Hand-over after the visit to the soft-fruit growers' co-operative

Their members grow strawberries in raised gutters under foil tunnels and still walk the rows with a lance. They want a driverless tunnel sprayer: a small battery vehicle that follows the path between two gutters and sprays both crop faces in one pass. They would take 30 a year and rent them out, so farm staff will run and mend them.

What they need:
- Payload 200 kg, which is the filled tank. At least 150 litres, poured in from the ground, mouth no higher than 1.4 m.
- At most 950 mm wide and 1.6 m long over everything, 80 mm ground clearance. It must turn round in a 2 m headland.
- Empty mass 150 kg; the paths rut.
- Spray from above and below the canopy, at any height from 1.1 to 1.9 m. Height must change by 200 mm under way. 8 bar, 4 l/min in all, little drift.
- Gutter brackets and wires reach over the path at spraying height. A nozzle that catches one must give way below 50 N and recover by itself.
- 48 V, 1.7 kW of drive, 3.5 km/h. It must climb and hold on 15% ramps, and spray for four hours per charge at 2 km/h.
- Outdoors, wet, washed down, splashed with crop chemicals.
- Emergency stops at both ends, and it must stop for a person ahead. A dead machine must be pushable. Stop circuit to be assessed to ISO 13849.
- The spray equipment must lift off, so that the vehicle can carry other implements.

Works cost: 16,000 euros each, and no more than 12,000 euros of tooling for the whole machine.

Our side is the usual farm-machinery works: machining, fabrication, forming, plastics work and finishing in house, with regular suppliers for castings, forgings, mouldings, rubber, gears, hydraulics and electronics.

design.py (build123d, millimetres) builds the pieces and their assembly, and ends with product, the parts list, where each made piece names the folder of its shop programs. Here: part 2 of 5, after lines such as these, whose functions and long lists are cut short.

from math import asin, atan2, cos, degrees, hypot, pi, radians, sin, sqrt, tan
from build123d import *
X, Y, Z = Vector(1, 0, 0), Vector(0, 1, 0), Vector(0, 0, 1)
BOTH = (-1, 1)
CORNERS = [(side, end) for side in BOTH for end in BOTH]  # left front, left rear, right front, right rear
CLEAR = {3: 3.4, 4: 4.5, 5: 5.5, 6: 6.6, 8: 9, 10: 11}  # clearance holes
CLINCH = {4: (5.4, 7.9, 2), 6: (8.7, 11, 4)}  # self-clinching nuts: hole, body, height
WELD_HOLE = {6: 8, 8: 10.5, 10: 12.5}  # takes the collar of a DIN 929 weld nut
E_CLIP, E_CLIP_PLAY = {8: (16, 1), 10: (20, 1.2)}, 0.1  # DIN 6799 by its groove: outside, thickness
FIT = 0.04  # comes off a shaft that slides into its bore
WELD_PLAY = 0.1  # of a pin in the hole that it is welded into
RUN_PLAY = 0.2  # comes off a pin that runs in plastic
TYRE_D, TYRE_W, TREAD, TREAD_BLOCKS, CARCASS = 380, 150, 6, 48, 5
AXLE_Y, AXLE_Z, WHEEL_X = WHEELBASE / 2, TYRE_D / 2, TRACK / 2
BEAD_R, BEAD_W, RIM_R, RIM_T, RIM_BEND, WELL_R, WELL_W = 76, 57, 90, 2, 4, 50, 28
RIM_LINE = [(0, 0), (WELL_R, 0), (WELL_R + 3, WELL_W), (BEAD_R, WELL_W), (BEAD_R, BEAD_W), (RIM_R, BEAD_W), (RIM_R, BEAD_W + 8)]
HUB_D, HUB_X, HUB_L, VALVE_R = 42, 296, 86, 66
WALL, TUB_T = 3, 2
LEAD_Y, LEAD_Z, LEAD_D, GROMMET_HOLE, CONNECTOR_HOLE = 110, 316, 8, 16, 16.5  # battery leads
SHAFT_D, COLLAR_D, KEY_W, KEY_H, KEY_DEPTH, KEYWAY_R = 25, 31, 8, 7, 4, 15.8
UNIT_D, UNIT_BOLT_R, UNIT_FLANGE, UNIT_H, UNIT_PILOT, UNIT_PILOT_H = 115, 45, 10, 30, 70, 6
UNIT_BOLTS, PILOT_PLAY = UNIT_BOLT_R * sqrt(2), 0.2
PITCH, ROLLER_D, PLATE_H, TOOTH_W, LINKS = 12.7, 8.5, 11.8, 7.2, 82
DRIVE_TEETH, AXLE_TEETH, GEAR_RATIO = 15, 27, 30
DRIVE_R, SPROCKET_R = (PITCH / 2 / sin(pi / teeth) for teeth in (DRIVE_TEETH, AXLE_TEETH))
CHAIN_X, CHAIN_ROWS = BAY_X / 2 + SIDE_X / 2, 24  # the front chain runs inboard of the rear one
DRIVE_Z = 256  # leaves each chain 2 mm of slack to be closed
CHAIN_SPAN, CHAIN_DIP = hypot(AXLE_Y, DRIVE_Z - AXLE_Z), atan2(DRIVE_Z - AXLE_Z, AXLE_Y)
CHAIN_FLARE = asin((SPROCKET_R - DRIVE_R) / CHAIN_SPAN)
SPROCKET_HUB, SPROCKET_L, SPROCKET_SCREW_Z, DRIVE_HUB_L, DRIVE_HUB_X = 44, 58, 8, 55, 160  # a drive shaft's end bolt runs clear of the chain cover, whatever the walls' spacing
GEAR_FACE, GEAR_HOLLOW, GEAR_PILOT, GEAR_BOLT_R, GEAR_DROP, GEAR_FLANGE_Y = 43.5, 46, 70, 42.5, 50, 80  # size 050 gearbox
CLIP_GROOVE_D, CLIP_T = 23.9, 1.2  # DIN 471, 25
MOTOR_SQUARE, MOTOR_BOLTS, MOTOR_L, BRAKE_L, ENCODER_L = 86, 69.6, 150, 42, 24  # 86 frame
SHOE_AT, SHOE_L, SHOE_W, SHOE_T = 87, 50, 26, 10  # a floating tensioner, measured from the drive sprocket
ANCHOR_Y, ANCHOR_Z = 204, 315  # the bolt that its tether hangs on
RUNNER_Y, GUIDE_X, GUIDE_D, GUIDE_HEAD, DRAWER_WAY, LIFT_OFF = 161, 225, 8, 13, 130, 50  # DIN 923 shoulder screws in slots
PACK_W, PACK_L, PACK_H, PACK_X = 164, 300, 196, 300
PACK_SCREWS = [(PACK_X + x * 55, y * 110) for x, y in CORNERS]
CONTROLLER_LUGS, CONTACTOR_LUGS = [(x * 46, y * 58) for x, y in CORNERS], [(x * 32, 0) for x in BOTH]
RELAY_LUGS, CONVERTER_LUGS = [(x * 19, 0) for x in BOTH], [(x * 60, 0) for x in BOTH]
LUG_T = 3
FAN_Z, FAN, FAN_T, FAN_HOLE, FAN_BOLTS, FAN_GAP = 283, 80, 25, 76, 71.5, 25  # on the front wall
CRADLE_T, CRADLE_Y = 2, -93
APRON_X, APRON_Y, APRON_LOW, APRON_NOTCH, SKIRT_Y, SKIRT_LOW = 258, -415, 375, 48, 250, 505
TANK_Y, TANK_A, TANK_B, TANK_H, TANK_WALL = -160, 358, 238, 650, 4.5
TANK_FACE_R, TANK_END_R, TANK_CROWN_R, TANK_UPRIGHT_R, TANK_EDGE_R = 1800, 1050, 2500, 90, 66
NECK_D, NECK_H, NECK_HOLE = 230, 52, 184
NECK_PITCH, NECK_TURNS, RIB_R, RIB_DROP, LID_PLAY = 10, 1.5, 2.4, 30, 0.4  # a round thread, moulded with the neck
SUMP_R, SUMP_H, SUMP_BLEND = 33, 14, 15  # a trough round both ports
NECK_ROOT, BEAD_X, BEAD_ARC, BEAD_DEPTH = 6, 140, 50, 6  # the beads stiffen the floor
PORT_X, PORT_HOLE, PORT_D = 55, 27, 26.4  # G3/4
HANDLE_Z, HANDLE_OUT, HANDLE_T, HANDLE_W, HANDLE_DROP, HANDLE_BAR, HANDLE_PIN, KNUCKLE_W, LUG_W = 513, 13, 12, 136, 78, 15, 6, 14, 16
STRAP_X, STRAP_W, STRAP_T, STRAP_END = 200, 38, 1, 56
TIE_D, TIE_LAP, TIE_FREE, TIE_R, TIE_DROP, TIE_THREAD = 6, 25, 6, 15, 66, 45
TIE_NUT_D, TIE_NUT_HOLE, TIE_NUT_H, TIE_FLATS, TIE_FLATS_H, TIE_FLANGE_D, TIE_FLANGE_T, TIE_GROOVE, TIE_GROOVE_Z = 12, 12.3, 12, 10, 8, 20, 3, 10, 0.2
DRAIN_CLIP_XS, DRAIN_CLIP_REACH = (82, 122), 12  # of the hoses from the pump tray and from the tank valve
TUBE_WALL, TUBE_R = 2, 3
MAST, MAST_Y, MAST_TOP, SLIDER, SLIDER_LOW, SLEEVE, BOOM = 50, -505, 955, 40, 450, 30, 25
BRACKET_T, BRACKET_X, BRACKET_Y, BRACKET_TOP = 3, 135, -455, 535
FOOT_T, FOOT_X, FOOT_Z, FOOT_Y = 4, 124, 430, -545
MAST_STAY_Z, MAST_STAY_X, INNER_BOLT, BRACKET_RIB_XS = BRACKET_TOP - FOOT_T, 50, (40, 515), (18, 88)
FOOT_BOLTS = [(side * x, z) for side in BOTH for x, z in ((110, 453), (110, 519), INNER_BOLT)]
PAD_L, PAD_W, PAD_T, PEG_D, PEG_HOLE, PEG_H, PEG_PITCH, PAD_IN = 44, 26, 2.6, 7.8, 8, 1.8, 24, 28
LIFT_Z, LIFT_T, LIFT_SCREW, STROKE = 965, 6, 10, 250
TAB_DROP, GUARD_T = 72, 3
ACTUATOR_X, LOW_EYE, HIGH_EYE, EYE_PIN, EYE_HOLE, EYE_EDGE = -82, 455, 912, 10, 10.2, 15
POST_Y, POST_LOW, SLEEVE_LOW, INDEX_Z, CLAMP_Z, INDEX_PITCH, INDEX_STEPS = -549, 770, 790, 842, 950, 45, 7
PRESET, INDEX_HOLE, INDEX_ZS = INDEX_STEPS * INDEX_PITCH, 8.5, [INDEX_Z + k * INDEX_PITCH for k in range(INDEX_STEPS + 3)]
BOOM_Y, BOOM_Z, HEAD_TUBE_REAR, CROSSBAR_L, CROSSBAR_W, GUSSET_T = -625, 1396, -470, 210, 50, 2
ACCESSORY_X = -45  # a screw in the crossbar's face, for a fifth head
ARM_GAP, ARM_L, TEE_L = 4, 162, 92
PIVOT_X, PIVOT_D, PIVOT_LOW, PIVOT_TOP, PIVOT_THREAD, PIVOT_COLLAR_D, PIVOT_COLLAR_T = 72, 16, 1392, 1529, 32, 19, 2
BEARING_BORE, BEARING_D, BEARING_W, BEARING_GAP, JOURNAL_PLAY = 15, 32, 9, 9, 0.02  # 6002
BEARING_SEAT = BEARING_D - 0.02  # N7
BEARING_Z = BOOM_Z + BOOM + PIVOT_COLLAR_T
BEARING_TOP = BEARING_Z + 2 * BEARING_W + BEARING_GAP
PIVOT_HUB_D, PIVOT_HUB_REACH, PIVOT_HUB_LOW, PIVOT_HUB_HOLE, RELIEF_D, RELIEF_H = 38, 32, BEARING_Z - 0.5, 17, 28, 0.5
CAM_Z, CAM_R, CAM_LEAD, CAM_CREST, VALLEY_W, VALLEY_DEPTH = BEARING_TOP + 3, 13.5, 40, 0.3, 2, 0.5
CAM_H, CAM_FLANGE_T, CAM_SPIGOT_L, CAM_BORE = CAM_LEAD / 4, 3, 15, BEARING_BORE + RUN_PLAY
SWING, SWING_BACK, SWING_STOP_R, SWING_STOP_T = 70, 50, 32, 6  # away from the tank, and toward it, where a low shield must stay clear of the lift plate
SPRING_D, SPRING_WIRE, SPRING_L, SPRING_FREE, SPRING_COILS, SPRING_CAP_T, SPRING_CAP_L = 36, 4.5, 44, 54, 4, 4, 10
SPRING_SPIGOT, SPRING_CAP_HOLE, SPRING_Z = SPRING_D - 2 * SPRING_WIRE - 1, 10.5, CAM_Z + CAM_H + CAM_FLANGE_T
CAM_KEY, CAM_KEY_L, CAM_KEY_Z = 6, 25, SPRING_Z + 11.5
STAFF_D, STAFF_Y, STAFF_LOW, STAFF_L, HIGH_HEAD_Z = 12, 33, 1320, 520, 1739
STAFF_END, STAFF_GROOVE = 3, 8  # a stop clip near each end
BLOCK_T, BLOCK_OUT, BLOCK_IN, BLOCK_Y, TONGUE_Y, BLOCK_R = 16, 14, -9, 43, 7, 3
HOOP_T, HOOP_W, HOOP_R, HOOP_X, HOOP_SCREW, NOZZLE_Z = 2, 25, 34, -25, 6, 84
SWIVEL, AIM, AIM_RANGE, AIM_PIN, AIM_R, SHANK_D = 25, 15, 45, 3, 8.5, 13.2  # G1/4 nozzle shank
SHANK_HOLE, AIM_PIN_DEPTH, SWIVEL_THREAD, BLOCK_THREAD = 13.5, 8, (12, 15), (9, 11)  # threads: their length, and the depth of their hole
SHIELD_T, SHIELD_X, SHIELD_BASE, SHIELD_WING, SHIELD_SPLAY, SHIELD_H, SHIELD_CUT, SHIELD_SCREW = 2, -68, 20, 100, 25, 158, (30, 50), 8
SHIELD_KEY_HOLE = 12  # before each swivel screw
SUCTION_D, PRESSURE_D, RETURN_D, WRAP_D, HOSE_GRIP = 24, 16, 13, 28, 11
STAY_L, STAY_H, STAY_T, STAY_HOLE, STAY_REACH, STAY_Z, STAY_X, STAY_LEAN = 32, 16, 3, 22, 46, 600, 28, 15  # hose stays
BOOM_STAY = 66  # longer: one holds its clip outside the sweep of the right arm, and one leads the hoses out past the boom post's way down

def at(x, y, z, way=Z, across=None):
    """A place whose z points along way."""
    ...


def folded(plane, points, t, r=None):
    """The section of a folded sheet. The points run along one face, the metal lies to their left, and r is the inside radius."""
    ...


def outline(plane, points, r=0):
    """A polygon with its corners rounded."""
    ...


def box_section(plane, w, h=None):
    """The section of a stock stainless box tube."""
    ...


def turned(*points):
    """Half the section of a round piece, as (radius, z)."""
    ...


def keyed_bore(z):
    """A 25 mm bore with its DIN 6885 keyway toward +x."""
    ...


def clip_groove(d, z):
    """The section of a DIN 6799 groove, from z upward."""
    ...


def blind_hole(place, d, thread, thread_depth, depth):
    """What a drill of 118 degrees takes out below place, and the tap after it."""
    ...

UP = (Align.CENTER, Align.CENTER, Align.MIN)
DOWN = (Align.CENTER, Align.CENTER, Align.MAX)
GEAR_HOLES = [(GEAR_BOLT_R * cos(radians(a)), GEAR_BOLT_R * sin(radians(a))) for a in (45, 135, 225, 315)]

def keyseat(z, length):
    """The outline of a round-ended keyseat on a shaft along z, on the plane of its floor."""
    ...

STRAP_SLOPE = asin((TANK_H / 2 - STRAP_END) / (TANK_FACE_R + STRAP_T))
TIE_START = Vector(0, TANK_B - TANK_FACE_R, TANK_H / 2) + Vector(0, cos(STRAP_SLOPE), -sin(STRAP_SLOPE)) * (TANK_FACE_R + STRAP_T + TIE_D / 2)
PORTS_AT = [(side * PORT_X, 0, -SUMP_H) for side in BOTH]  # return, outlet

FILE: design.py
def tank_side(plane, inset):
    """The tank seen from the side, inset from its skin, before its edges are rounded: two bulged faces and a crowned top."""
    face, crown = TANK_FACE_R - inset, TANK_CROWN_R - inset
    face_at, crown_at = Vector(TANK_B - TANK_FACE_R, TANK_H / 2), Vector(0, TANK_H - TANK_CROWN_R)
    gap = crown_at - face_at
    along = (gap.length ** 2 + face ** 2 - crown ** 2) / (2 * gap.length)
    shoulder = face_at + gap.normalized() * along + Z.cross(gap.normalized()) * sqrt(face ** 2 - along ** 2)
    foot = (face_at.X + sqrt(face ** 2 - (TANK_H / 2 - inset) ** 2), inset)
    with BuildSketch(plane) as side:
        with BuildLine():
            for end in BOTH:
                ThreePointArc((end * foot[0], foot[1]), (end * (TANK_B - inset), TANK_H / 2), (end * shoulder.X, shoulder.Y))
            ThreePointArc((-shoulder.X, shoulder.Y), (0, TANK_H - inset), shoulder)
            Line((-foot[0], foot[1]), foot)
        make_face()
    return side.sketch


def thread_rib(radius, z):
    """A right-hand round thread that starts on the x axis, at z."""
    with BuildPart() as rib:
        with BuildLine() as path:
            Helix(NECK_PITCH, NECK_TURNS * NECK_PITCH, radius, (0, 0, z))
        with BuildSketch(Plane.XZ):
            with Locations((radius, z)):
                Circle(RIB_R)
        sweep(path=path.line, is_frenet=True)
    return rib.part


def tank_body(inset=0):
    """The barrel with its neck: the skin, or the room inside it."""
    with BuildPart() as body:
        extrude(tank_side(Plane.YZ, inset), amount=TANK_A + 10, both=True)
        for side in BOTH:
            with Locations(at(side * (TANK_A - TANK_END_R), 0, TANK_H / 2, Z, -side * X)):
                Sphere(TANK_END_R - inset, mode=Mode.INTERSECT)
        fillet([e for e in body.edges() if e.bounding_box().size.Z > TANK_H / 2], TANK_UPRIGHT_R - inset)
        flats = body.faces().sort_by(Axis.Z)
        fillet(flats[0].edges() + flats[-1].edges(), TANK_EDGE_R - inset)
        with Locations((0, 0, TANK_H - 20)):
            Cylinder(NECK_D / 2 - inset, NECK_H + 20 - inset, align=UP)
        fillet(body.edges().sort_by(Axis.Z)[-1], 8 - inset)
        fillet([e for e in body.edges() if abs(hypot((e @ 0.5).X, (e @ 0.5).Y) - NECK_D / 2 + inset) < 0.1 and TANK_H - 20 < (e @ 0.5).Z < TANK_H + 1], NECK_ROOT + inset)
        with Locations(*[(side * BEAD_X, 0, BEAD_DEPTH - BEAD_ARC) for side in BOTH]):
            Cylinder(BEAD_ARC + inset, 2 * TANK_B, rotation=(90, 0, 0), mode=Mode.SUBTRACT)
        with BuildSketch(Plane.XY.offset(inset - SUMP_H)):
            SlotCenterToCenter(2 * PORT_X, 2 * (SUMP_R - inset * tan(pi / 8)))
        extrude(amount=SUMP_H, taper=-45)
        floor = body.faces().filter_by(Plane.XY).filter_by_position(Axis.Z, inset - 1, inset + 1).sort_by(SortBy.AREA)[-1]
        fillet(floor.inner_wires()[0].edges(), SUMP_BLEND + inset)
        fillet(body.faces().sort_by(Axis.Z)[0].edges(), 8 - inset)
        if not inset:
            add(thread_rib(NECK_D / 2, TANK_H + NECK_H - RIB_DROP))
    return body.part


def make_tank():
    with BuildPart() as tank:
        add(tank_body())
        add(tank_body(TANK_WALL), mode=Mode.SUBTRACT)
        with Locations((0, 0, TANK_H + NECK_H)):
            Hole(NECK_HOLE / 2, 2 * TANK_WALL)
        with Locations(*PORTS_AT):
            Hole(PORT_HOLE / 2, 2 * TANK_WALL)
    return tank.part


LUG_SLOPE = asin((HANDLE_Z - TANK_H / 2) / TANK_FACE_R)
LUG_SEAT = Vector(0, TANK_FACE_R * (1 - cos(LUG_SLOPE)) - TANK_B, HANDLE_Z)
HANDLE_AXIS = LUG_SEAT + Vector(0, -cos(LUG_SLOPE), sin(LUG_SLOPE)) * HANDLE_OUT
LUG_FOOT, LUG_R, LUG_HOLE = 24, 8.5, HANDLE_PIN + 0.3


def make_handle_lug():
    """Stands on the tank's face at z = 0."""
    with BuildPart() as lug:
        with BuildSketch(Plane.YZ):
            Polygon((-LUG_FOOT / 2, 0), (LUG_FOOT / 2, 0), (LUG_FOOT / 2, 3), (LUG_R, HANDLE_OUT), (-LUG_R, HANDLE_OUT), (-LUG_FOOT / 2, 3), align=None)
            with Locations((0, HANDLE_OUT)):
                Circle(LUG_R)
                Circle(LUG_HOLE / 2, mode=Mode.SUBTRACT)
        extrude(amount=LUG_W / 2, both=True)
    return lug.part


def make_handle():
    """A kidney-shaped bail that hangs from its pin along x."""
    half, top = (HANDLE_W - HANDLE_BAR) / 2, -13 - HANDLE_BAR / 2
    low = HANDLE_BAR / 2 - HANDLE_DROP
    with BuildPart() as handle:
        with BuildLine(Plane.XZ) as bail:
            Spline((0, top), (half - 24, top - 3), (half, top - 24), (half - 15, low), (20, low + 7), (0, low + 8),
                   (-20, low + 7), (15 - half, low), (-half, top - 24), (24 - half, top - 3), periodic=True)
        with BuildSketch(Plane(bail.line @ 0, x_dir=Z, z_dir=bail.line % 0)):
            RectangleRounded(HANDLE_BAR, HANDLE_T, 5)
        sweep(path=bail.line)
        with BuildSketch(*[Plane.YZ.offset(side * (LUG_W / 2 + 0.5 + KNUCKLE_W / 2)) for side in BOTH]):
            Circle(8)
            Rectangle(HANDLE_T - 3, -top, align=(Align.CENTER, Align.MAX))
        extrude(amount=KNUCKLE_W / 2, both=True)
        with Locations(at(0, 0, 0, X)):
            Hole(CLEAR[HANDLE_PIN] / 2)
    return handle.part


def make_tank_strap():
    with BuildPart() as strap:
        with BuildSketch(Plane.YZ):
            add(tank_side(Plane.XY, -STRAP_T))
            fillet(vertices().filter_by_position(Axis.Y, TANK_H - 50, TANK_H), TANK_EDGE_R + STRAP_T)
        extrude(amount=STRAP_W / 2, both=True)
        with BuildSketch(Plane.YZ):
            add(tank_side(Plane.XY, 0))
            fillet(vertices().filter_by_position(Axis.Y, TANK_H - 50, TANK_H), TANK_EDGE_R)
            rise = 40 * tan(STRAP_SLOPE)
            Polygon((-TIE_START.Y - 40, TIE_START.Z - rise), (-TANK_B - 40, -10), (TANK_B + 40, -10), (TIE_START.Y + 40, TIE_START.Z - rise),
                    (TIE_START.Y - 40, TIE_START.Z + rise), (40 - TIE_START.Y, TIE_START.Z + rise), align=None)
        extrude(amount=STRAP_W, both=True, mode=Mode.SUBTRACT)
    return strap.part


def make_strap_stud():
    """M6 at its lower end; the origin is its knee."""
    lap = Vector(0, sin(STRAP_SLOPE), cos(STRAP_SLOPE)) * (TIE_LAP + TIE_FREE)
    with BuildPart() as stud:
        with BuildLine() as path:
            FilletPolyline((0, 0, -TIE_DROP), (0, 0, 0), lap, radius=TIE_R)
        with BuildSketch(Plane.XY.offset(-TIE_DROP)):
            Circle(TIE_D / 2)
        sweep(path=path.line)
    return stud.part


def make_strap_nut():
    """A sleeve nut, M6, that is turned from above: its flange bears under the tray, whose top is z = 0, and a clip keeps it in."""
    r, low, land = TIE_NUT_D / 2, -CRADLE_T - TIE_FLANGE_T, TIE_NUT_H - TIE_FLATS_H
    with BuildPart() as nut:
        revolve(turned((0, low), (TIE_FLANGE_D / 2, low), (TIE_FLANGE_D / 2, -CRADLE_T), (r, -CRADLE_T), (r, land), (0, land)), Axis.Z)
        revolve(clip_groove(TIE_GROOVE, TIE_GROOVE_Z), Axis.Z, mode=Mode.SUBTRACT)
        extrude(hexagon(TIE_FLATS, land), amount=TIE_FLATS_H)
        Hole(TIE_D / 2)
    return nut.part


# ---------------------------------------------------------------- Mast: the tubes stand on their own axes, at their heights

def make_mast_bracket():
    with BuildPart() as bracket:
        extrude(folded(Plane.XY.offset(FOOT_Z), [(-BRACKET_X, APRON_Y), (-BRACKET_X, BRACKET_Y), (BRACKET_X, BRACKET_Y), (BRACKET_X, APRON_Y)], BRACKET_T, 4), amount=BRACKET_TOP - FOOT_Z, dir=Z)
        with Locations(*[at(x, BRACKET_Y, z, Y) for x, z in FOOT_BOLTS]):
            Hole(WELD_HOLE[8] / 2, BRACKET_T)
    return bracket.part


def make_bracket_rib():
    """Ties the bracket's face back to the apron, level with the mast's stay; the hoses rise between the two."""
    inner, outer = BRACKET_RIB_XS
    with BuildPart() as rib:
        Box(outer - inner, APRON_Y - BRACKET_Y - BRACKET_T, BRACKET_T, align=(Align.CENTER, Align.MAX, Align.MAX))
    return rib.part


def make_mast_foot():
    with BuildPart() as foot:
        extrude(folded(Plane.YZ, [(FOOT_Y, FOOT_Z - FOOT_T), (BRACKET_Y, FOOT_Z - FOOT_T), (BRACKET_Y, BRACKET_TOP)], FOOT_T, 5), amount=FOOT_X, both=True)
        fillet(foot.edges().filter_by(Axis.Z).group_by(Axis.Y)[0], 10)
        with BuildSketch(Plane.XY.offset(FOOT_Z)):
            with Locations((0, MAST_Y)):
                RectangleRounded(MAST - 2 * TUBE_WALL + 0.6, MAST - 2 * TUBE_WALL + 0.6, 2)  # the slider goes in from below
            with Locations((ACTUATOR_X, MAST_Y)):
                Circle(4)  # drain
        extrude(amount=-FOOT_T, mode=Mode.SUBTRACT)
        with Locations(*[at(x, BRACKET_Y, z, Y) for x, z in FOOT_BOLTS]):
            Hole(CLEAR[8] / 2 + 0.25, FOOT_T)
    return foot.part


STAY_W = BRACKET_Y - FOOT_T - MAST_Y - MAST / 2


def make_mast_stay():
    with BuildPart() as stay:
        with BuildSketch():
            Polygon((-MAST / 2 + TUBE_R, 0), (MAST / 2 - TUBE_R, 0), (MAST_STAY_X, STAY_W - FOOT_T), (MAST_STAY_X, STAY_W), (-MAST_STAY_X, STAY_W), (-MAST_STAY_X, STAY_W - FOOT_T), align=None)
        extrude(amount=-FOOT_T)
    return stay.part


def pad_places(width, z):
    """The middle of each face of an upright tube, looking outward."""
    return [Rot(0, 0, 90 * k) * at(width / 2, 0, z, X, Z) for k in range(4)]


def make_mast_tube():
    with BuildPart() as tube:
        extrude(box_section(Plane.XY.offset(FOOT_Z), MAST), amount=MAST_TOP - FOOT_Z)
        with Locations(*pad_places(MAST, MAST_TOP - PAD_IN)), GridLocations(PEG_PITCH, 0, 2, 1):
            Hole(PEG_HOLE / 2, TUBE_WALL)
    return tube.part


def make_slider_tube():
    with BuildPart() as tube:
        extrude(box_section(Plane.XY.offset(SLIDER_LOW), SLIDER), amount=LIFT_Z - LIFT_T - SLIDER_LOW)
        with Locations(*pad_places(SLIDER, SLIDER_LOW + PAD_IN)), GridLocations(PEG_PITCH, 0, 2, 1):
            Hole(PEG_HOLE / 2, TUBE_WALL)
    return tube.part


def make_slider_plug():
    with BuildPart() as plug:
        with BuildSketch():
            RectangleRounded(SLIDER - 1, SLIDER - 1, TUBE_R)
            with GridLocations(2 * LIFT_SCREW, 2 * LIFT_SCREW, 2, 2):
                Circle(3, mode=Mode.SUBTRACT)  # M6
        extrude(amount=-LIFT_T)
    return plug.part


def make_guide_pad():
    with BuildPart() as pad:
        with BuildSketch():
            RectangleRounded(PAD_L, PAD_W, 3)
        extrude(amount=-PAD_T)
        with GridLocations(PEG_PITCH, 0, 2, 1):
            Cylinder(PEG_D / 2, PEG_H, align=UP)
    return pad.part


def make_lift_plate():
    """Joins the actuator's rod, the slider and the sleeve; its origin is on the mast's axis."""
    post, out = POST_Y - MAST_Y, MAST / 2 + 8
    with BuildPart() as plate:
        extrude(outline(Plane.XY, [(ACTUATOR_X - 24, 24), (ACTUATOR_X - 24, -24), (-out, -out), (-22, post - 22), (22, post - 22), (out, -out), (out, out), (-out, out)], 8), amount=LIFT_T, dir=Z)
        with BuildSketch():
            with Locations((0, post)):
                RectangleRounded(BOOM + 1.4, BOOM + 1.4, 2)
            with GridLocations(2 * LIFT_SCREW, 2 * LIFT_SCREW, 2, 2):
                Circle(CLEAR[6] / 2)
        extrude(amount=LIFT_T, mode=Mode.SUBTRACT)
    return plate.part


def make_pad_guard():
    """Hangs from the lift plate over the pegs of the upper pads."""
    with BuildPart() as guard:
        with BuildSketch(Plane.YZ):
            Rectangle(MAST - 4, TAB_DROP, align=(Align.CENTER, Align.MAX))
            fillet(vertices().group_by(Axis.Y)[0], 16)
        extrude(amount=GUARD_T / 2, both=True)
    return guard.part


def clevis(length):
    """A stub of box tube round one of the actuator's eyes; the pin crosses at the origin."""
    with BuildPart() as stub:
        extrude(box_section(Plane.XY.offset(EYE_EDGE), SLEEVE), amount=-length - EYE_EDGE)
        with Locations(at(0, 0, 0, Y)):
            Hole(EYE_HOLE / 2)
    return stub.part


def make_foot_clevis():
    return clevis(LOW_EYE - FOOT_Z)


def make_rod_clevis():
    return clevis(LIFT_Z - HIGH_EYE)


def make_post_sleeve():
    with BuildPart() as sleeve:
        extrude(box_section(Plane.XY.offset(SLEEVE_LOW), SLEEVE), amount=LIFT_Z - SLEEVE_LOW)
        with Locations(*[at(0, -SLEEVE / 2, z, Y) for z in (INDEX_Z, CLAMP_Z)]):
            Hole(WELD_HOLE[8] / 2, TUBE_WALL)
    return sleeve.part


POST_STOP_Z = SLEEVE_LOW - 5


def make_boom_post():
    with BuildPart() as post:
        extrude(box_section(Plane.XY.offset(POST_LOW), BOOM), amount=BOOM_Z - POST_LOW)
        with Locations(*[at(0, 0, z, Y) for z in INDEX_ZS]):
            Hole(INDEX_HOLE / 2, BOOM)
        with Locations(at(0, 0, POST_STOP_Z, X)):
            Hole(CLEAR[6] / 2, BOOM)
    return post.part


# ---------------------------------------------------------------- Boom and heads

HEAD_TUBE_L = HEAD_TUBE_REAR - BOOM_Y - CROSSBAR_W / 2


def make_head_tube():
    with BuildPart() as tube:
        extrude(box_section(Plane.XZ, BOOM), amount=HEAD_TUBE_L)
    return tube.part


def make_boom_gusset():
    """Its lower edge is the stop of the preset; the origin is on the post's axis."""
    low = LIFT_Z + LIFT_T + PRESET - BOOM_Z
    with BuildPart() as gusset:
        extrude(outline(Plane.YZ, [(62, 0), (-64, 0), (-64, -38), (-20, low), (10, low), (62, -8)], 2), amount=GUSSET_T / 2, both=True)
    return gusset.part


def make_crossbar():
    with BuildPart() as bar:
        extrude(box_section(Plane.YZ, CROSSBAR_W, BOOM), amount=CROSSBAR_L / 2, both=True)
        with GridLocations(2 * PIVOT_X, 0, 2, 1):
            Hole(PIVOT_D / 2)
        with Locations(at(ACCESSORY_X, -CROSSBAR_W / 2, 0, Y)):
            Hole(WELD_HOLE[8] / 2, TUBE_WALL)
    return bar.part


def make_pivot_pin():
    """Stands at its height, welded under the crossbar; M10 at its top, and a slot for the cam's key."""
    foot, collar, r, shank = (PIVOT_D - WELD_PLAY) / 2, PIVOT_COLLAR_D / 2, (BEARING_BORE - JOURNAL_PLAY) / 2, PIVOT_TOP - PIVOT_THREAD
    with BuildPart() as pin:
        revolve(turned((0, PIVOT_LOW), (foot - 0.5, PIVOT_LOW), (foot, PIVOT_LOW + 0.5), (foot, BOOM_Z + BOOM), (collar, BOOM_Z + BOOM), (collar, BEARING_Z), (r, BEARING_Z),
                       (r, shank - 3), (5, shank), (5, PIVOT_TOP - 1), (4, PIVOT_TOP), (0, PIVOT_TOP)), Axis.Z)
        with BuildSketch(Plane.YZ):
            with Locations((0, CAM_KEY_Z)):
                SlotCenterToCenter(CAM_KEY, CAM_KEY, rotation=90)
        extrude(amount=PIVOT_D, both=True, mode=Mode.SUBTRACT)
    return pin.part


def make_swing_stop():
    """Lies on the crossbar behind a hub, whose sides meet its ends; the left one lies upside down."""
    with BuildPart() as stop:
        with BuildSketch():
            Circle(SWING_STOP_R)
            Circle(PIVOT_HUB_D / 2 + 2, mode=Mode.SUBTRACT)
            for angle in (-SWING, 0, SWING_BACK):
                Rectangle(2 * SWING_STOP_R, PIVOT_HUB_D, rotation=angle, align=(Align.MIN, Align.CENTER), mode=Mode.SUBTRACT)
        extrude(amount=SWING_STOP_T)
    return stop.part


def cam_lobes(bore):
    """Both lobes of a face cam on z = 0, with the valleys along x. The flanks are helicoids, so that two such cams bear on a face throughout the swing."""
    with BuildPart() as lobes:
        with BuildLine() as flank:
            Helix(CAM_LEAD, CAM_H, CAM_R)
        with BuildSketch(Plane.XZ):
            with Locations((bore / 2 - 1, 0)):
                Rectangle(CAM_R - bore / 2 + 2, CAM_H + 1, align=(Align.MIN, Align.MAX))
        sweep(path=flank.line, is_frenet=True)
        mirror(about=Plane.YZ)
        mirror(about=Plane.XZ)
        add(valley(), mode=Mode.SUBTRACT)
        add(ring(2 * CAM_R, bore, CAM_H - CAM_CREST), mode=Mode.INTERSECT)
    return lobes.part


def valley():
    """The relief that lets the other cam's crests sink in until the flanks bear."""
    with BuildPart() as relief:
        with BuildSketch(Plane.XY.offset(-VALLEY_DEPTH)):
            SlotCenterToCenter(2 * CAM_R + VALLEY_W, VALLEY_W)
        extrude(amount=CAM_H)
    return relief.part


def make_pivot_hub():
    """The root of an arm, with its cam at z = 0; the bearings go in from below."""
    r, low, shoulder = PIVOT_HUB_D / 2, PIVOT_HUB_LOW - CAM_Z, BEARING_TOP - CAM_Z
    with BuildPart() as hub:
        with BuildSketch():
            Circle(r)
            Rectangle(PIVOT_HUB_REACH, PIVOT_HUB_D, align=(Align.MIN, Align.CENTER))
        extrude(amount=low)
        revolve(turned((0, low), (BEARING_SEAT / 2 + 0.5, low), (BEARING_SEAT / 2, low + 0.5), (BEARING_SEAT / 2, shoulder), (RELIEF_D / 2, shoulder), (RELIEF_D / 2, shoulder + RELIEF_H),
                       (0, shoulder + RELIEF_H)), Axis.Z, mode=Mode.SUBTRACT)
        Hole(PIVOT_HUB_HOLE / 2)
        add(valley(), mode=Mode.SUBTRACT)
        add(cam_lobes(PIVOT_HUB_HOLE))
    return hub.part


def make_bearing_spacer():
    return ring(BEARING_D - RUN_PLAY, RELIEF_D, BEARING_GAP)

def make_centring_cam():
    """Rises on the pivot pin, where a key in its slot keeps it from turning; drawn with its lobes upward from z = 0."""
    r, end = SPRING_SPIGOT / 2, -CAM_FLANGE_T - CAM_SPIGOT_L
    with BuildPart() as cam:
        revolve(turned((0, 0), (SPRING_D / 2, 0), (SPRING_D / 2, -CAM_FLANGE_T), (r, -CAM_FLANGE_T), (r, end + 1), (r - 1, end), (0, end)), Axis.Z)
        Hole(CAM_BORE / 2)
        with Locations((0, 0, -CAM_FLANGE_T)):
            Box(CAM_KEY + RUN_PLAY / 2, SPRING_D, CAM_SPIGOT_L, align=DOWN, mode=Mode.SUBTRACT)
        add(valley(), mode=Mode.SUBTRACT)
        add(cam_lobes(CAM_BORE))
    return cam.part


def stay_bar(back):
    """Stands off a tube along y, from so far behind the origin."""
    with BuildPart() as stay:
        with BuildSketch(Plane.YZ):
            with Locations((-back, 0)):
                Rectangle(back + STAY_L, STAY_H, align=(Align.MIN, Align.CENTER))
            fillet(vertices().group_by(Axis.X)[-1], 5)
            with Locations((STAY_HOLE, 0)):
                Circle(CLEAR[6] / 2, mode=Mode.SUBTRACT)
        extrude(amount=STAY_T / 2, both=True)
    return stay.part


def make_hose_stay():
    return stay_bar(0)


def make_boom_stay():
    return stay_bar(BOOM_STAY)


def make_arm_spring():
    with BuildPart() as spring:
        Cylinder(SPRING_D / 2, SPRING_L, align=UP)
        Hole(SPRING_D / 2 - SPRING_WIRE)
    return spring.part


def make_spring_cap():
    r = SPRING_SPIGOT / 2
    with BuildPart() as cap:
        revolve(turned((0, SPRING_CAP_T), (SPRING_D / 2 - 1, SPRING_CAP_T), (SPRING_D / 2, SPRING_CAP_T - 1), (SPRING_D / 2, 0), (r, 0), (r, SPRING_CAP_T - SPRING_CAP_L + 1),
                       (r - 1, SPRING_CAP_T - SPRING_CAP_L), (0, SPRING_CAP_T - SPRING_CAP_L)), Axis.Z)
        Hole(SPRING_CAP_HOLE / 2)
    return cap.part


def make_arm_tube():
    """Its origin is on the pivot."""
    with BuildPart() as arm:
        extrude(box_section(Plane.YZ.offset(PIVOT_HUB_REACH), BOOM), amount=ARM_L - BOOM / 2 - PIVOT_HUB_REACH)
    return arm.part


def make_arm_tee():
    with BuildPart() as tee:
        extrude(box_section(Plane.XZ, BOOM), amount=TEE_L / 2, both=True)
        with GridLocations(0, 2 * STAFF_Y, 1, 2):
            Hole((STAFF_D + WELD_PLAY) / 2)
    return tee.part


STAFF_CLIP_T = E_CLIP[STAFF_GROOVE][1]
STAFF_GROOVES = (STAFF_END, STAFF_L - STAFF_END - STAFF_CLIP_T - E_CLIP_PLAY)


def make_head_rod():
    with BuildPart() as rod:
        Cylinder(STAFF_D / 2, STAFF_L, align=UP)
        chamfer(rod.edges().filter_by(GeomType.CIRCLE), 0.5)
        for z in STAFF_GROOVES:
            revolve(clip_groove(STAFF_GROOVE, z), Axis.Z, mode=Mode.SUBTRACT)
    return rod.part


HOOP_SEAT = HOOP_R - HOOP_T
BLOCK_HALF = [(BLOCK_OUT, BLOCK_Y), (BLOCK_IN, BLOCK_Y), (BLOCK_IN, HOOP_SEAT), (HOOP_X - HOOP_W / 2, HOOP_SEAT), (HOOP_X - HOOP_W / 2, TONGUE_Y),
              (SHIELD_X + 14, TONGUE_Y), (SHIELD_X + 14, SHIELD_BASE - 5), (SHIELD_X, SHIELD_BASE - 5)]
BLOCK_HOLE = STAFF_D + 0.3
HOOP_SCREWS = [at(HOOP_X + x * HOOP_SCREW, y * HOOP_SEAT, BLOCK_T / 2, y * Y) for y, x in CORNERS]
SHIELD_SCREWS = [at(SHIELD_X, y * SHIELD_SCREW, BLOCK_T / 2, -X) for y in BOTH]
ROD_SCREWS = [at(BLOCK_OUT, y * STAFF_Y, BLOCK_T / 2, X) for y in BOTH]


def make_clamp_block():
    """Slides on both rods, and carries the hoop and the shield; +x points to the crop."""
    with BuildPart() as block:
        extrude(outline(Plane.XY, BLOCK_HALF + [(x, -y) for x, y in BLOCK_HALF[::-1]], BLOCK_R + 0.2), amount=BLOCK_T, dir=Z)
        with GridLocations(0, 2 * STAFF_Y, 1, 2):
            Hole(BLOCK_HOLE / 2)
        with Locations(*ROD_SCREWS):
            Hole(3, BLOCK_OUT)  # M6
        for place in HOOP_SCREWS + SHIELD_SCREWS:
            add(blind_hole(place, 3.3, 4, *BLOCK_THREAD), mode=Mode.SUBTRACT)
    return block.part


def make_nozzle_hoop():
    """Guards the nozzle and carries its swivel; a curved slot ends the aim."""
    crown = NOZZLE_Z + 18
    with BuildPart() as hoop:
        with BuildSketch(Plane.YZ.offset(HOOP_X)):
            with BuildLine():
                for r in (HOOP_R, HOOP_SEAT):
                    CenterArc((0, crown), r, 0, 180)
                for y in BOTH:
                    Polyline((y * HOOP_R, crown), (y * HOOP_R, 0), (y * HOOP_SEAT, 0), (y * HOOP_SEAT, crown))
            make_face()
        extrude(amount=HOOP_W / 2, both=True)
        with BuildSketch(Plane.XZ):
            with Locations((HOOP_X, NOZZLE_Z)):
                Circle(5.3 / 2)
                SlotArc(Edge.make_circle(AIM_R, start_angle=270 - AIM_RANGE, end_angle=270 + AIM_RANGE), AIM_PIN + 0.3)
            with Locations(*[(HOOP_X + x * HOOP_SCREW, BLOCK_T / 2) for x in BOTH]):
                Circle(CLEAR[4] / 2)
        extrude(amount=HOOP_R, both=True, mode=Mode.SUBTRACT)
    return hoop.part


SWIVEL_L = 2 * HOOP_SEAT


def make_swivel_bar():
    with BuildPart() as bar:
        Box(SWIVEL, SWIVEL_L, SWIVEL)
        with Locations(at(0, 0, 0, X)):
            Hole(SHANK_HOLE / 2)
        for y in BOTH:
            add(blind_hole(at(0, y * HOOP_SEAT, 0, y * Y), 4.2, 5, *SWIVEL_THREAD), mode=Mode.SUBTRACT)
            add(blind_hole(at(0, y * HOOP_SEAT, -AIM_R, y * Y), AIM_PIN, 0, 0, AIM_PIN_DEPTH), mode=Mode.SUBTRACT)
    return bar.part


def make_shield():
    """A clear vee that opens toward the crop."""
    reach, spread = SHIELD_WING * cos(radians(SHIELD_SPLAY)), SHIELD_WING * sin(radians(SHIELD_SPLAY))
    half = [(SHIELD_X, SHIELD_BASE), (SHIELD_X + reach, SHIELD_BASE + spread)]
    back, down = SHIELD_CUT
    with BuildPart() as shield:
        extrude(folded(Plane.XY, [(x, -y) for x, y in half[::-1]] + half, SHIELD_T, 4), amount=SHIELD_H, dir=Z)
        for y in BOTH:
            wing = Plane((SHIELD_X + reach, y * (SHIELD_BASE + spread), SHIELD_H), x_dir=(reach, y * spread, 0), z_dir=(y * spread, -reach, 0))
            extrude(outline(wing, [(0, 0), (-back, 0), (0, -down)]), amount=2 * SHIELD_T, both=True, mode=Mode.SUBTRACT)
            with Locations(at(HOOP_X, y * (SHIELD_BASE + (HOOP_X - SHIELD_X) * spread / reach), NOZZLE_Z, wing.z_dir)):
                Hole(SHIELD_KEY_HOLE / 2, 2 * SHIELD_T)
        with Locations(*SHIELD_SCREWS):
            Hole(2.5, SHIELD_T)
    return shield.part


# ---------------------------------------------------------------- Standard parts

HEXAGON = {6: (10, 4), 8: (13, 5.3), 10: (16, 6.4)}  # across flats, height of the head
BUTTON_HEAD, CAP_HEAD = {4: (7.6, 2.2, 2.5), 5: (9.5, 2.75, 3), 6: (10.5, 3.3, 4)}, {5: (8.5, 5, 4), 6: (10, 6, 5)}  # diameter, height, key
LOCK_NUT, WELD_NUT = {6: (5.2, 7), 8: (6.8, 9.2), 10: (8.4, 11.4)}, {6: (11, 5), 8: (14, 6.5), 10: (17, 8)}
GLAND = {12: (15, 16.7, 22, 8.4), 16: (19, 21.2, 25, 10)}  # across flats, cap, height, bore


def hexagon(flats, z=0):
    with BuildSketch(Plane.XY.offset(z)) as face:
        RegularPolygon(flats / 2, 6, major_radius=False)
    return face.sketch


def shank(d, length):
    return turned((0, 0), (d / 2, 0), (d / 2, 0.6 - length), (d / 2 - 0.6, -length), (0, -length))


def hex_bolt(d, length):  # ISO 4017
    flats, high = HEXAGON[d]
    with BuildPart() as bolt:
        extrude(hexagon(flats), amount=high)
        revolve(shank(d, length), Axis.Z)
    return bolt.part


CAPTIVE_D, CAPTIVE_T = 18, 1.6


def make_cradle_screw():  # ISO 10644, M6 x 16 with a large washer, which bears at z = 0
    with BuildPart() as screw:
        add(Pos(0, 0, CAPTIVE_T) * hex_bolt(6, 16))
        Cylinder(CAPTIVE_D / 2, CAPTIVE_T, align=UP)
    return screw.part


def make_fan_spacer():
    with BuildPart() as spacer:
        extrude(hexagon(7), amount=FAN_GAP)
        revolve(shank(4, 8), Axis.Z)
        with Locations((0, 0, FAN_GAP)):
            Hole(2, 10)
    return spacer.part


def button_screw(d, length):  # ISO 7380
    head, high, key = BUTTON_HEAD[d]
    with BuildPart() as screw:
        revolve(turned((0, 0), (head / 2, 0), (head / 2, 0.15 * high), (0.4 * head, 0.6 * high), (0.65 * key, high), (0, high)), Axis.Z)
        revolve(shank(d, length), Axis.Z)
        extrude(hexagon(key, high), amount=-0.6 * high, mode=Mode.SUBTRACT)
    return screw.part


def cap_screw(d, length):  # ISO 4762
    head, high, key = CAP_HEAD[d]
    with BuildPart() as screw:
        Cylinder(head / 2, high, align=UP)
        revolve(shank(d, length), Axis.Z)
        extrude(hexagon(key, high), amount=-0.55 * high, mode=Mode.SUBTRACT)
    return screw.part


def set_screw(d, length):  # ISO 4026
    with BuildPart() as screw:
        revolve(shank(d, length), Axis.Z)
        extrude(hexagon(d / 2), amount=-d / 2, mode=Mode.SUBTRACT)
    return screw.part


def pan_screw(d, length):  # ISO 7045
    with BuildPart() as screw:
        revolve(turned((0, 0), (0.93 * d, 0), (0.93 * d, 0.36 * d), (0.53 * d, 0.8 * d), (0, 0.8 * d)), Axis.Z)
        revolve(shank(d, length), Axis.Z)
    return screw.part


def plain_nut(d, flats, high):
    with BuildPart() as nut:
        extrude(hexagon(flats), amount=high)
        Hole(d / 2)
    return nut.part


def lock_nut(d):  # ISO 7040
    flats, (steel, high) = HEXAGON[d][0], LOCK_NUT[d]
    with BuildPart() as nut:
        extrude(hexagon(flats), amount=steel)
        with Locations((0, 0, steel)):
            Cone(0.47 * flats, 0.4 * flats, high - steel, align=UP)
        Hole(d / 2)
    return nut.part


def weld_nut(d):  # DIN 929
    with BuildPart() as nut:
        extrude(hexagon(WELD_NUT[d][0]), amount=WELD_NUT[d][1])
        Cylinder((WELD_HOLE[d] - WELD_PLAY) / 2, 0.8, align=DOWN)
        Hole(d / 2)
    return nut.part


def make_drawer_guide():  # DIN 923, M6 x 5
    with BuildPart() as screw:
        revolve(turned((0, 0), (GUIDE_D / 2, 0), (GUIDE_D / 2, 5), (GUIDE_HEAD / 2, 5), (GUIDE_HEAD / 2, 8.1), (0, 8.1)), Axis.Z)
        revolve(shank(6, 9), Axis.Z)
        with Locations((0, 0, 8.1)):
            Box(GUIDE_HEAD, 1.6, 1.6, align=DOWN, mode=Mode.SUBTRACT)
    return screw.part


def clinch_nut(d):
    hole, body, high = CLINCH[d]
    with BuildPart() as nut:
        revolve(turned((d / 2, -0.9), (hole / 2, -0.9), (hole / 2, 0), (body / 2, 0), (body / 2, high), (d / 2, high)), Axis.Z)
    return nut.part


def ring(outside, bore, high):
    with BuildPart() as part:
        Cylinder(outside / 2, high, align=UP)
        Hole(bore / 2)
    return part.part


def grooved_pin(d, length):  # ISO 8740
    """Three swaged ridges bite into its hole."""
    with BuildPart() as pin:
        Cylinder(d / 2, length, align=UP)
        chamfer(pin.edges().filter_by(GeomType.CIRCLE), d / 10)
        with BuildSketch(Plane.XY.offset(1)):
            with PolarLocations(d / 2 + 0.05 - d / 6, 3):
                Circle(d / 6)
        extrude(amount=length - 2)
    return pin.part


def parallel_key(length):  # DIN 6885 A, as it lies in a shaft along z
    with BuildPart() as key:
        extrude(keyseat(0, length), amount=KEY_H)
    return key.part


def make_cam_key():  # DIN 6885 B
    with BuildPart() as key:
        Box(CAM_KEY_L, CAM_KEY, CAM_KEY)
    return key.part


def cable_gland(d):
    flats, cap, high, bore = GLAND[d]
    with BuildPart() as gland:
        extrude(hexagon(flats), amount=3.5)
        revolve(turned((0, -8), (d / 2, -8), (d / 2, 3.5), (0.47 * d, 3.5), (0.47 * d, 5.5), (cap / 2, 5.5), (cap / 2, high - 6), (d / 2, high), (0, high)), Axis.Z)
        Hole(bore / 2)
    return gland.part


def grommet(sheet, bore):
    with BuildPart() as part:
        r = GROMMET_HOLE / 2
        revolve(turned((bore / 2, -2), (r, -2), (r + 1, 0), (r, 0), (r, sheet), (r + 1, sheet), (r, sheet + 2), (bore / 2, sheet + 2)), Axis.Z)
    return part.part


def make_drain_valve():
    """A rubber duckbill that snaps into the belly, whose underside is z = 0: it lets water out and nothing in."""
    r = GROMMET_HOLE / 2
    with BuildPart() as valve:
        revolve(turned((0.3, -9), (2, -9), (6, -2), (r + 2, -2), (r + 2, 0), (r, 0), (r, TUB_T), (r + 1, TUB_T), (r, TUB_T + 0.8), (4, TUB_T + 0.8), (4, -2)), Axis.Z)
    return valve.part


def ear_clip(d):
    """As it sits on a hose of that diameter."""
    with BuildPart() as clip:
        with BuildSketch():
            Circle(d / 2 + 0.6)
            Rectangle(4, d / 2 + 3, align=(Align.CENTER, Align.MIN))
            Circle(d / 2, mode=Mode.SUBTRACT)
        extrude(amount=3.5, both=True)
    return clip.part


CLIP_WALL, CLIP_TAB = 2.5, 3
CLIP_CENTRE = (-STAY_T / 2 - CLIP_WALL - WRAP_D / 2, STAY_REACH)


def make_bundle_clip():  # DIN 3016, as it lies on its stay
    with BuildPart() as clip:
        with BuildSketch():
            with Locations((-STAY_T / 2, STAY_REACH)):
                Rectangle(CLIP_TAB, STAY_REACH - STAY_HOLE + 8, align=Align.MAX)
            with Locations(CLIP_CENTRE):
                Circle(WRAP_D / 2 + CLIP_WALL)
                Circle(WRAP_D / 2, mode=Mode.SUBTRACT)
        extrude(amount=7.5, both=True)
        with Locations(at(0, STAY_HOLE, 0, X)):
            Hole(3.2)
    return clip.part


def drain_clip(d):  # DIN 3016, round its screw, for a hose along y
    centre = (DRAIN_CLIP_REACH + d / 2, CLIP_WALL + d / 2)
    with BuildPart() as clip:
        with BuildSketch(Plane.XZ):
            with Locations((-8, 0)):
                Rectangle(centre[0] + 8, CLIP_TAB, align=Align.MIN)
            with Locations(centre):
                Circle(d / 2 + CLIP_WALL)
                Circle(d / 2, mode=Mode.SUBTRACT)
        extrude(amount=7.5, both=True)
        Hole(3.2)
    return clip.part


def make_circlip():  # DIN 471, 25
    with BuildPart() as clip:
        with BuildSketch():
            with Locations((0.6, 0)):
                Circle(14.4)
            Circle(CLIP_GROOVE_D / 2, mode=Mode.SUBTRACT)
            Rectangle(20, 2, align=(Align.MAX, Align.CENTER), mode=Mode.SUBTRACT)
        extrude(amount=CLIP_T)
    return clip.part


PIN_GRIP = SLEEVE + 0.3


def make_clevis_pin():
    r = (EYE_PIN - FIT) / 2
    with BuildPart() as pin:
        revolve(turned((0, 3), (7, 3), (7, 0), (r, 0), (r, -PIN_GRIP), (4, -PIN_GRIP), (4, -PIN_GRIP - 1.05), (r, -PIN_GRIP - 1.05), (r, -33.5), (r - 0.7, -34.2), (0, -34.2)), Axis.Z)
    return pin.part


def e_clip(groove):  # DIN 6799
    outside, t = E_CLIP[groove]
    with BuildPart() as clip:
        with BuildSketch():
            Circle(outside / 2)
            Circle(groove / 2, mode=Mode.SUBTRACT)
            Rectangle(outside, 0.82 * groove, align=(Align.MIN, Align.CENTER), mode=Mode.SUBTRACT)
        extrude(amount=t)
    return clip.part


# ---------------------------------------------------------------- Bought units of the drive line but for the tyres

TREAD_LINE = [(TYRE_D / 2 - TREAD, 12), (182, 35), (176, 55), (160, 70)]  # floor of the tread, as (radius, across)
SIDEWALL = (130, TYRE_W / 2)


def tyre_section(inset):
    lip = Vector(RIM_R + 3, BEAD_W + 2 - 2 * inset)
    bead = [(RIM_R, BEAD_W), (BEAD_R + RIM_BEND, BEAD_W), (BEAD_R, BEAD_W - RIM_BEND)] if not inset else [(BEAD_R - 1, BEAD_W - 14)]
    tread = [Vector(r - inset * (1 - w / 150), w * (1 - inset / 100)) for r, w in TREAD_LINE]
    both = lambda half: [*half, *[(r, -w) for r, w, *_ in map(tuple, half[::-1])]]
    with BuildSketch(Plane.XZ) as section:
        with BuildLine():
            Polyline(*both(tread[::-1]))
            Polyline(*both([lip, *bead]))
            for side in BOTH:
                ThreePointArc((lip.X, side * lip.Y), (SIDEWALL[0], side * (SIDEWALL[1] - inset)), (tread[-1].X, side * tread[-1].Y))
        make_face()
    return section.sketch


def make_tyre():
    """A turf tread of seven staggered rows of six-sided blocks, in twelve like sectors."""
    line = [Vector(r, 0, -w) for r, w in TREAD_LINE[::-1]] + [Vector(r, 0, w) for r, w in TREAD_LINE]
    sectors, step, blocks = 12, 360 / TREAD_BLOCKS, []
    for row, (a, b) in enumerate(zip(line, line[1:])):
        seat = Plane((a + b) / 2, x_dir=Y, z_dir=Y.cross(b - a)).offset(TREAD - 0.3)
        half, wide = pi * min(a.X, b.X) / TREAD_BLOCKS - 1.5, (b - a).length / 2 - 0.4
        with BuildPart() as block:
            extrude(outline(seat, [(half, -wide / 2), (half, wide / 2), (0, wide), (-half, wide / 2), (-half, -wide / 2), (0, -wide)]), amount=TREAD + 1, dir=-seat.z_dir)
        blocks += [Rot(0, 0, step * (k + row % 2 / 2 - 0.25)) * block.part for k in range(TREAD_BLOCKS // sectors + 1)]
    with BuildPart() as sector:
        revolve(tyre_section(0), Axis.Z, 360 / sectors)
        revolve(tyre_section(CARCASS), Axis.Z, 360 / sectors, mode=Mode.SUBTRACT)
        add(blocks)
        revolve(turned((1, -TYRE_W), (TYRE_D, -TYRE_W), (TYRE_D, TYRE_W), (1, TYRE_W)), Axis.Z, 360 / sectors, mode=Mode.INTERSECT)
    skin = sector.faces() - sector.faces().filter_by(GeomType.PLANE).sort_by(SortBy.AREA)[-2:]
    return Solid(Shell([Rot(0, 0, 360 * k / sectors) * face for k in range(sectors) for face in skin]))


def make_wheel_rim():
    with BuildPart() as rim:
        revolve(folded(Plane.XZ, RIM_LINE, RIM_T, RIM_BEND), Axis.Z)
        mirror(about=Plane.XY)
        with Locations((0, 0, HUB_X - WHEEL_X)):
            Cylinder(HUB_D / 2, HUB_L, align=UP)
        extrude(keyed_bore(0), amount=HUB_L, both=True, mode=Mode.SUBTRACT)
        with Locations((VALVE_R, 0, WELL_W + 1)):
            Cone(6, 4, 25, align=UP)  # valve
    return rim.part


def make_bearing_housing():
    with BuildPart() as housing:
        Cylinder(UNIT_D / 2, UNIT_FLANGE, align=UP)
        with GridLocations(UNIT_BOLTS, UNIT_BOLTS, 2, 2):
            Hole(6)
        Cylinder(UNIT_PILOT / 2, UNIT_PILOT_H, align=DOWN)
        with Locations((0, 0, UNIT_FLANGE)):
            Cone(34, 31, 11, align=UP)
        revolve(turned((0, -UNIT_PILOT_H), (25, -UNIT_PILOT_H), (25, 1.9), (17.1, 1.9), (17.1, 5.9), (20.1, 5.9), (20.1, 14.1), (17.1, 14.1), (17.1, 18), (24, 18), (24, 21), (0, 21)), Axis.Z, mode=Mode.SUBTRACT)
    return housing.part


RING_SCREW_Z = UNIT_H - 5


def make_bearing_ring():
    with BuildPart() as inner:
        revolve(turned((SHAFT_D / 2, -4), (17, -4), (17, 6), (20, 6), (20, 14), (17, 14), (17, UNIT_H), (SHAFT_D / 2, UNIT_H)), Axis.Z)
        with Locations(at(17, 0, RING_SCREW_Z, X)):
            Hole(3, 8)
    return inner.part


def sprocket_teeth(teeth, pitch_r, z):
    """A plate wheel with a roller's seat toward +x."""
    seat = ROLLER_D / 2 + 0.3
    with BuildSketch(Plane.XY.offset(z)) as wheel:
        Circle(pitch_r + 2.4)
        with PolarLocations(pitch_r, teeth):
            Circle(seat, mode=Mode.SUBTRACT)
            Polygon((-seat / 2, -0.866 * seat), (4, -0.866 * seat - 3.6), (4, 0.866 * seat + 3.6), (-seat / 2, 0.866 * seat), align=None, mode=Mode.SUBTRACT)
    return wheel.sketch


def make_axle_sprocket():
    """Its origin is in the middle of its hub."""
    with BuildPart() as sprocket:
        extrude(sprocket_teeth(AXLE_TEETH, SPROCKET_R, -CHAIN_ROWS / 2), amount=TOOTH_W / 2, both=True)
        Cylinder(SPROCKET_HUB / 2, SPROCKET_L)
        extrude(keyed_bore(0), amount=SPROCKET_L, both=True, mode=Mode.SUBTRACT)
        with Locations(at(SPROCKET_HUB / 2, 0, SPROCKET_SCREW_Z, X)):
            Hole(3, SPROCKET_HUB / 2)
    return sprocket.part


def make_drive_sprocket():
    with BuildPart() as sprocket:
        for row in BOTH:
            extrude(sprocket_teeth(DRIVE_TEETH, DRIVE_R, CHAIN_X - DRIVE_HUB_X + row * CHAIN_ROWS / 2), amount=TOOTH_W / 2, both=True)
        Cylinder(SPROCKET_HUB / 2, DRIVE_HUB_L)
        extrude(keyed_bore(0), amount=DRIVE_HUB_L, both=True, mode=Mode.SUBTRACT)
    return sprocket.part


def chain_pins():
    """The pins of the front chain as (y, z) about the drive sprocket, from its top over the upper run."""
    wrap = pi / 2 - CHAIN_FLARE
    run = CHAIN_SPAN * cos(CHAIN_FLARE)
    lean = CHAIN_DIP - CHAIN_FLARE  # where the upper run leaves the drive sprocket
    axle = Vector(-AXLE_Y, AXLE_Z - DRIVE_Z)
    length = 2 * run + 2 * wrap * DRIVE_R + 2 * (pi - wrap) * SPROCKET_R
    spoke = lambda a: Vector(-sin(a), cos(a))
    pins = []
    for k in range(LINKS):
        s, a = k * length / LINKS, 0
        for centre, r, turn, onward in ((Vector(), DRIVE_R, lean, run), (axle, SPROCKET_R, 2 * (pi - wrap), run), (Vector(), DRIVE_R, 2 * pi, 0)):
            if s <= r * turn + onward:
                a += min(s / r, turn)
                pins.append(centre + spoke(a) * r + spoke(a + pi / 2) * max(s - r * turn, 0))
                break
            s, a = s - r * turn - onward, a + turn
    return pins


# The axle sprockets are turned so that the rollers lie in their seats.
WRAP_PIN = min(chain_pins(), key=lambda p: p.X)
AXLE_PHASE = atan2(-AXLE_Y - WRAP_PIN.X, WRAP_PIN.Y + DRIVE_Z - AXLE_Z) % (2 * pi / AXLE_TEETH)


def make_chain():
    # Its link plates are two waisted bands
    pins, inside, outside = chain_pins(), TOOTH_W / 2 + 0.25, 7
    edges = {side: [] for side in BOTH}
    for before, pin, after in zip(pins[-1:] + pins, pins, pins[1:] + pins[:1]):
        for side in BOTH:
            edges[side] += [pin + Z.cross(after - before).normalized() * side * PLATE_H / 2, (pin + after) / 2 + Z.cross(after - pin).normalized() * side * ROLLER_D / 2]
    with BuildPart() as roller:
        revolve(turned((0, -8.5), (2.2, -8.5), (2.2, -4.5), (ROLLER_D / 2, -4.5), (ROLLER_D / 2, 4.5), (2.2, 4.5), (2.2, 8.5), (0, 8.5)), Axis.Z)
    with BuildPart() as chain:
        with BuildSketch(Plane.YZ.offset(inside), Plane.YZ.offset(-outside)):
            add(Face(Wire.make_polygon(edges[-1]), [Wire.make_polygon(edges[1])]))
        extrude(amount=outside - inside, dir=X, clean=False)
        add([at(0, p.X, p.Y, X) * roller.part for p in pins], clean=False)
    return chain.part


def make_chain_tensioner():
    """Two shoes that a ratchet strap draws onto both runs. It floats toward whichever is taut, so the chain's pull doesn't load it; a tether keeps its place along the chain."""
    plane = Plane((0, 0, 0), x_dir=(0, -cos(CHAIN_DIP), -sin(CHAIN_DIP)), z_dir=-X)
    back = lambda s: (DRIVE_R + PLATE_H / 2) / cos(CHAIN_FLARE) + s * tan(CHAIN_FLARE)
    band = lambda near, far, out: outline(plane, [(near, -back(near) - out), (far, -back(far) - out), (far, back(far) + out), (near, back(near) + out)])
    near, far = SHOE_AT - SHOE_L / 2, SHOE_AT + SHOE_L / 2
    eye = plane.to_local_coords(Vector(0, -ANCHOR_Y, ANCHOR_Z - DRIVE_Z))
    root = Vector(far - 4, back(far) + SHOE_T / 2)
    with BuildPart() as tensioner:
        extrude(band(near, far, SHOE_T), amount=SHOE_W / 2, both=True)
        extrude(band(near, far, 0), amount=9, both=True, mode=Mode.SUBTRACT)
        for ends in ((near, SHOE_AT - 8), (SHOE_AT + 8, far)):
            extrude(band(*ends, -6), amount=SHOE_W, both=True, mode=Mode.SUBTRACT)
        with BuildSketch(plane):
            with Locations((root + eye) / 2):
                SlotCenterToCenter((eye - root).length, 6, rotation=degrees(atan2(eye.Y - root.Y, eye.X - root.X)))
            with Locations(eye):
                Circle(8)
                Circle(4.2, mode=Mode.SUBTRACT)
        extrude(amount=4, both=True)
    return tensioner.part


MOTOR_HOLES = [(x * MOTOR_BOLTS / 2, y * MOTOR_BOLTS / 2) for x, y in CORNERS]
WHEEL_GEAR_R, PINION_R, MOTOR_SHAFT = 38, 11, 14


def gear_wheel_section(play):
    return turned((0, -GEAR_HOLLOW - play), (17.5 + play, -GEAR_HOLLOW - play), (17.5 + play, -14 - play), (WHEEL_GEAR_R + 8 * play, -14 - play),
                  (WHEEL_GEAR_R + 8 * play, 14 + play), (17.5 + play, 14 + play), (17.5 + play, GEAR_HOLLOW + play), (0, GEAR_HOLLOW + play))


def pinion_section(play):
    return turned((0, -40 - play), (7.5 + play, -40 - play), (7.5 + play, -22 - play), (PINION_R + play, -22 - play), (PINION_R + play, 30 - play), (14 + play, 30 - play),
                  (14 + play, 44 + play), (12.5 + play, 44 + play), (12.5 + play, GEAR_FLANGE_Y - 6), (0, GEAR_FLANGE_Y - 6))


def make_gearbox_case():
    """The output runs along x, the input along y."""
    with BuildPart() as case:
        with BuildSketch(Plane.YZ):
            with Locations((0, -12)):
                Rectangle(120, 144)
            chamfer(vertices(), 14)
        extrude(amount=GEAR_FACE - 6, both=True)
        for r, half in ((52, GEAR_FACE), (GEAR_PILOT / 2, GEAR_HOLLOW - 0.5)):
            Cylinder(r, 2 * half, rotation=(0, 90, 0))
        with BuildSketch(Plane.XZ.offset(-GEAR_FLANGE_Y)):
            with Locations((0, -GEAR_DROP)):
                RectangleRounded(MOTOR_SQUARE, MOTOR_SQUARE, 8)
        extrude(amount=12)
        with Locations(at(0, 55, -GEAR_DROP, Y)):
            Cylinder(28, 15, align=UP)
        with Locations(at(0, GEAR_FLANGE_Y, -GEAR_DROP, Y, X)):
            Hole(36.55, 3)
            Hole(12.6, 8)
            with Locations(*MOTOR_HOLES):
                Hole(3, 13)
        with Locations(*[at(side * GEAR_FACE, y, z, X) for side in BOTH for y, z in GEAR_HOLES]):
            Hole(4, 16)
        revolve(Rot(0, 90, 0) * gear_wheel_section(0.1), Axis.X, mode=Mode.SUBTRACT)
        revolve(at(0, 0, -GEAR_DROP, Y) * pinion_section(0.1), Axis((0, 0, -GEAR_DROP), Y), mode=Mode.SUBTRACT)
    return case.part


def make_gearbox_output():
    with BuildPart() as wheel:
        revolve(gear_wheel_section(0), Axis.Z)
        extrude(keyed_bore(0), amount=GEAR_HOLLOW, both=True, mode=Mode.SUBTRACT)
    return wheel.part


def make_gearbox_input():
    with BuildPart() as pinion:
        revolve(pinion_section(0), Axis.Z)
        with BuildSketch(Plane.XY.offset(GEAR_FLANGE_Y)):
            Circle(MOTOR_SHAFT / 2)
            Rectangle(9.3, 5, align=(Align.MIN, Align.CENTER))
        extrude(amount=-35, mode=Mode.SUBTRACT)
    return pinion.part


MOTOR_OUTLET, BRAKE_OUTLET, ENCODER_OUTLET = (52, 0, 22), (50, 17, MOTOR_L + 12), (50, -17, MOTOR_L + BRAKE_L + 6)
RELEASE_LEVER = (62, 8, MOTOR_L + BRAKE_L - 4)


def outlet(place, d, length):
    """A cable elbow on the side of a motor, open toward -z."""
    x, y, z = place
    with BuildPart() as elbow:
        with BuildSketch(Plane.XY.offset(z)):
            SlotCenterPoint((x - 14, y), (x, y), d)
        extrude(amount=length)
    return elbow.part


def make_motor_stator():
    with BuildPart() as stator:
        with BuildSketch():
            RectangleRounded(MOTOR_SQUARE, MOTOR_SQUARE, 8)
            with Locations(*MOTOR_HOLES):
                Circle(CLEAR[6] / 2, mode=Mode.SUBTRACT)
        extrude(amount=10)
        Cylinder(41, MOTOR_L, align=UP)
        Cylinder(36.5, 2, align=DOWN)
        add(outlet(MOTOR_OUTLET, 15, 22))
        Hole(MOTOR_SHAFT / 2 + 0.1)
        with Locations((0, 0, 22)):
            Cylinder(22.5, 106, align=UP, mode=Mode.SUBTRACT)
    return stator.part


def make_motor_rotor():
    r, disc = MOTOR_SHAFT / 2, MOTOR_L + 6
    with BuildPart() as rotor:
        revolve(turned((0, -34), (r, -34), (r, 22.1), (22, 22.1), (22, 127.9), (r, 127.9), (r, disc), (30, disc), (30, disc + 6), (4, disc + 6),
                       (4, MOTOR_L + BRAKE_L + 14), (0, MOTOR_L + BRAKE_L + 14)), Axis.Z)
        with Locations((0, 0, -20)):
            Box(9, 5, 24, align=(Align.MIN, Align.CENTER, Align.CENTER))
    return rotor.part


def make_motor_brake():
    with BuildPart() as brake:
        with Locations((0, 0, MOTOR_L)):
            Cylinder(40, BRAKE_L, align=UP)
        add(outlet(BRAKE_OUTLET, 9, 14))
        with Locations(Vector(RELEASE_LEVER) + X * 6):
            Box(32, 10, 8, align=(Align.MAX, Align.CENTER, Align.MAX))  # lever of the hand release
        with Locations((0, 0, MOTOR_L)):
            Cylinder(31, 12.3, align=UP, mode=Mode.SUBTRACT)
        Hole(5)
    return brake.part


def make_motor_encoder():
    with BuildPart() as encoder:
        with Locations((0, 0, MOTOR_L + BRAKE_L)):
            Cylinder(32, ENCODER_L, align=UP)
        chamfer(encoder.edges().sort_by(Axis.Z)[-1], 3)
        add(outlet(ENCODER_OUTLET, 9, 12))
        with Locations((0, 0, MOTOR_L + BRAKE_L)):
            Cylinder(4.2, 16, align=UP, mode=Mode.SUBTRACT)
    return encoder.part


# ---------------------------------------------------------------- Bought electrics but for the button box and the actuator

POST_X, POST_H, FUSE_H, PLUG_NECK, SOCKET_NECK, FUSE_L, RELEASE_L = 40, 16, 16, 14, 20, 50, 40


def make_battery():
    with BuildPart() as pack:
        Box(PACK_W, PACK_L, PACK_H, align=UP)
        fillet(pack.edges().filter_by(Axis.Z), 8)
        with Locations(*[(POST_X, end * LEAD_Y, PACK_H + POST_H) for end in BOTH]):
            Cylinder(10, POST_H, align=DOWN)
            Hole(4, 12)
        with Locations(*[(x - PACK_X, y, 0) for x, y in PACK_SCREWS]):
            Hole(3, 14)
    return pack.part


def make_terminal_fuse():
    with BuildPart() as fuse:
        Box(22, 22, FUSE_H, align=UP)
        fillet(fuse.edges().filter_by(Axis.Z), 3)
        revolve(shank(8, 10), Axis.Z)
    return fuse.part


def lug_plate(length, width, lugs, centre=(0, 0)):
    """The foot of a unit, with its holes for M4 screws."""
    with BuildSketch() as foot:
        with Locations(centre):
            RectangleRounded(length, width, 4)
        with Locations(*lugs):
            Circle(CLEAR[4] / 2, mode=Mode.SUBTRACT)
    return foot.sketch


def make_motor_controller():
    with BuildPart() as unit:
        extrude(lug_plate(112, 130, CONTROLLER_LUGS), amount=LUG_T)
        with Locations((0, 0, LUG_T)):
            Box(100, 96, 10, align=UP)
            with Locations((0, 45)):
                Box(76, 18, 46, align=UP)  # plugs of motors, encoders and brakes
            with Locations((0, 12)):
                Box(88, 20, 28, align=UP)  # battery terminals
            with Locations((0, -42)):
                Box(88, 10, 22, align=UP)  # signal terminals
            with GridLocations(44, 0, 2, 1), Locations((0, -17)):
                Cylinder(12, 38, align=UP)
            with GridLocations(106, 0, 2, 1):
                Box(6, 96, 48, align=UP)
                with GridLocations(0, 9, 1, 11), Locations((0, 0, 24)):
                    Box(8, 3, 48)
            with GridLocations(126, 9, 2, 11):
                Box(16, 3, 48, align=UP)
    return unit.part


def make_contactor():
    with BuildPart() as unit:
        extrude(lug_plate(76, 30, CONTACTOR_LUGS), amount=LUG_T)
        Cylinder(24, 58, align=UP)
        with GridLocations(24, 0, 2, 1):
            Cylinder(5, 70, align=UP)
    return unit.part


def make_load_relay():
    with BuildPart() as unit:
        extrude(lug_plate(50, 24, RELAY_LUGS), amount=LUG_T)
        Box(28, 32, 50, align=UP)
    return unit.part
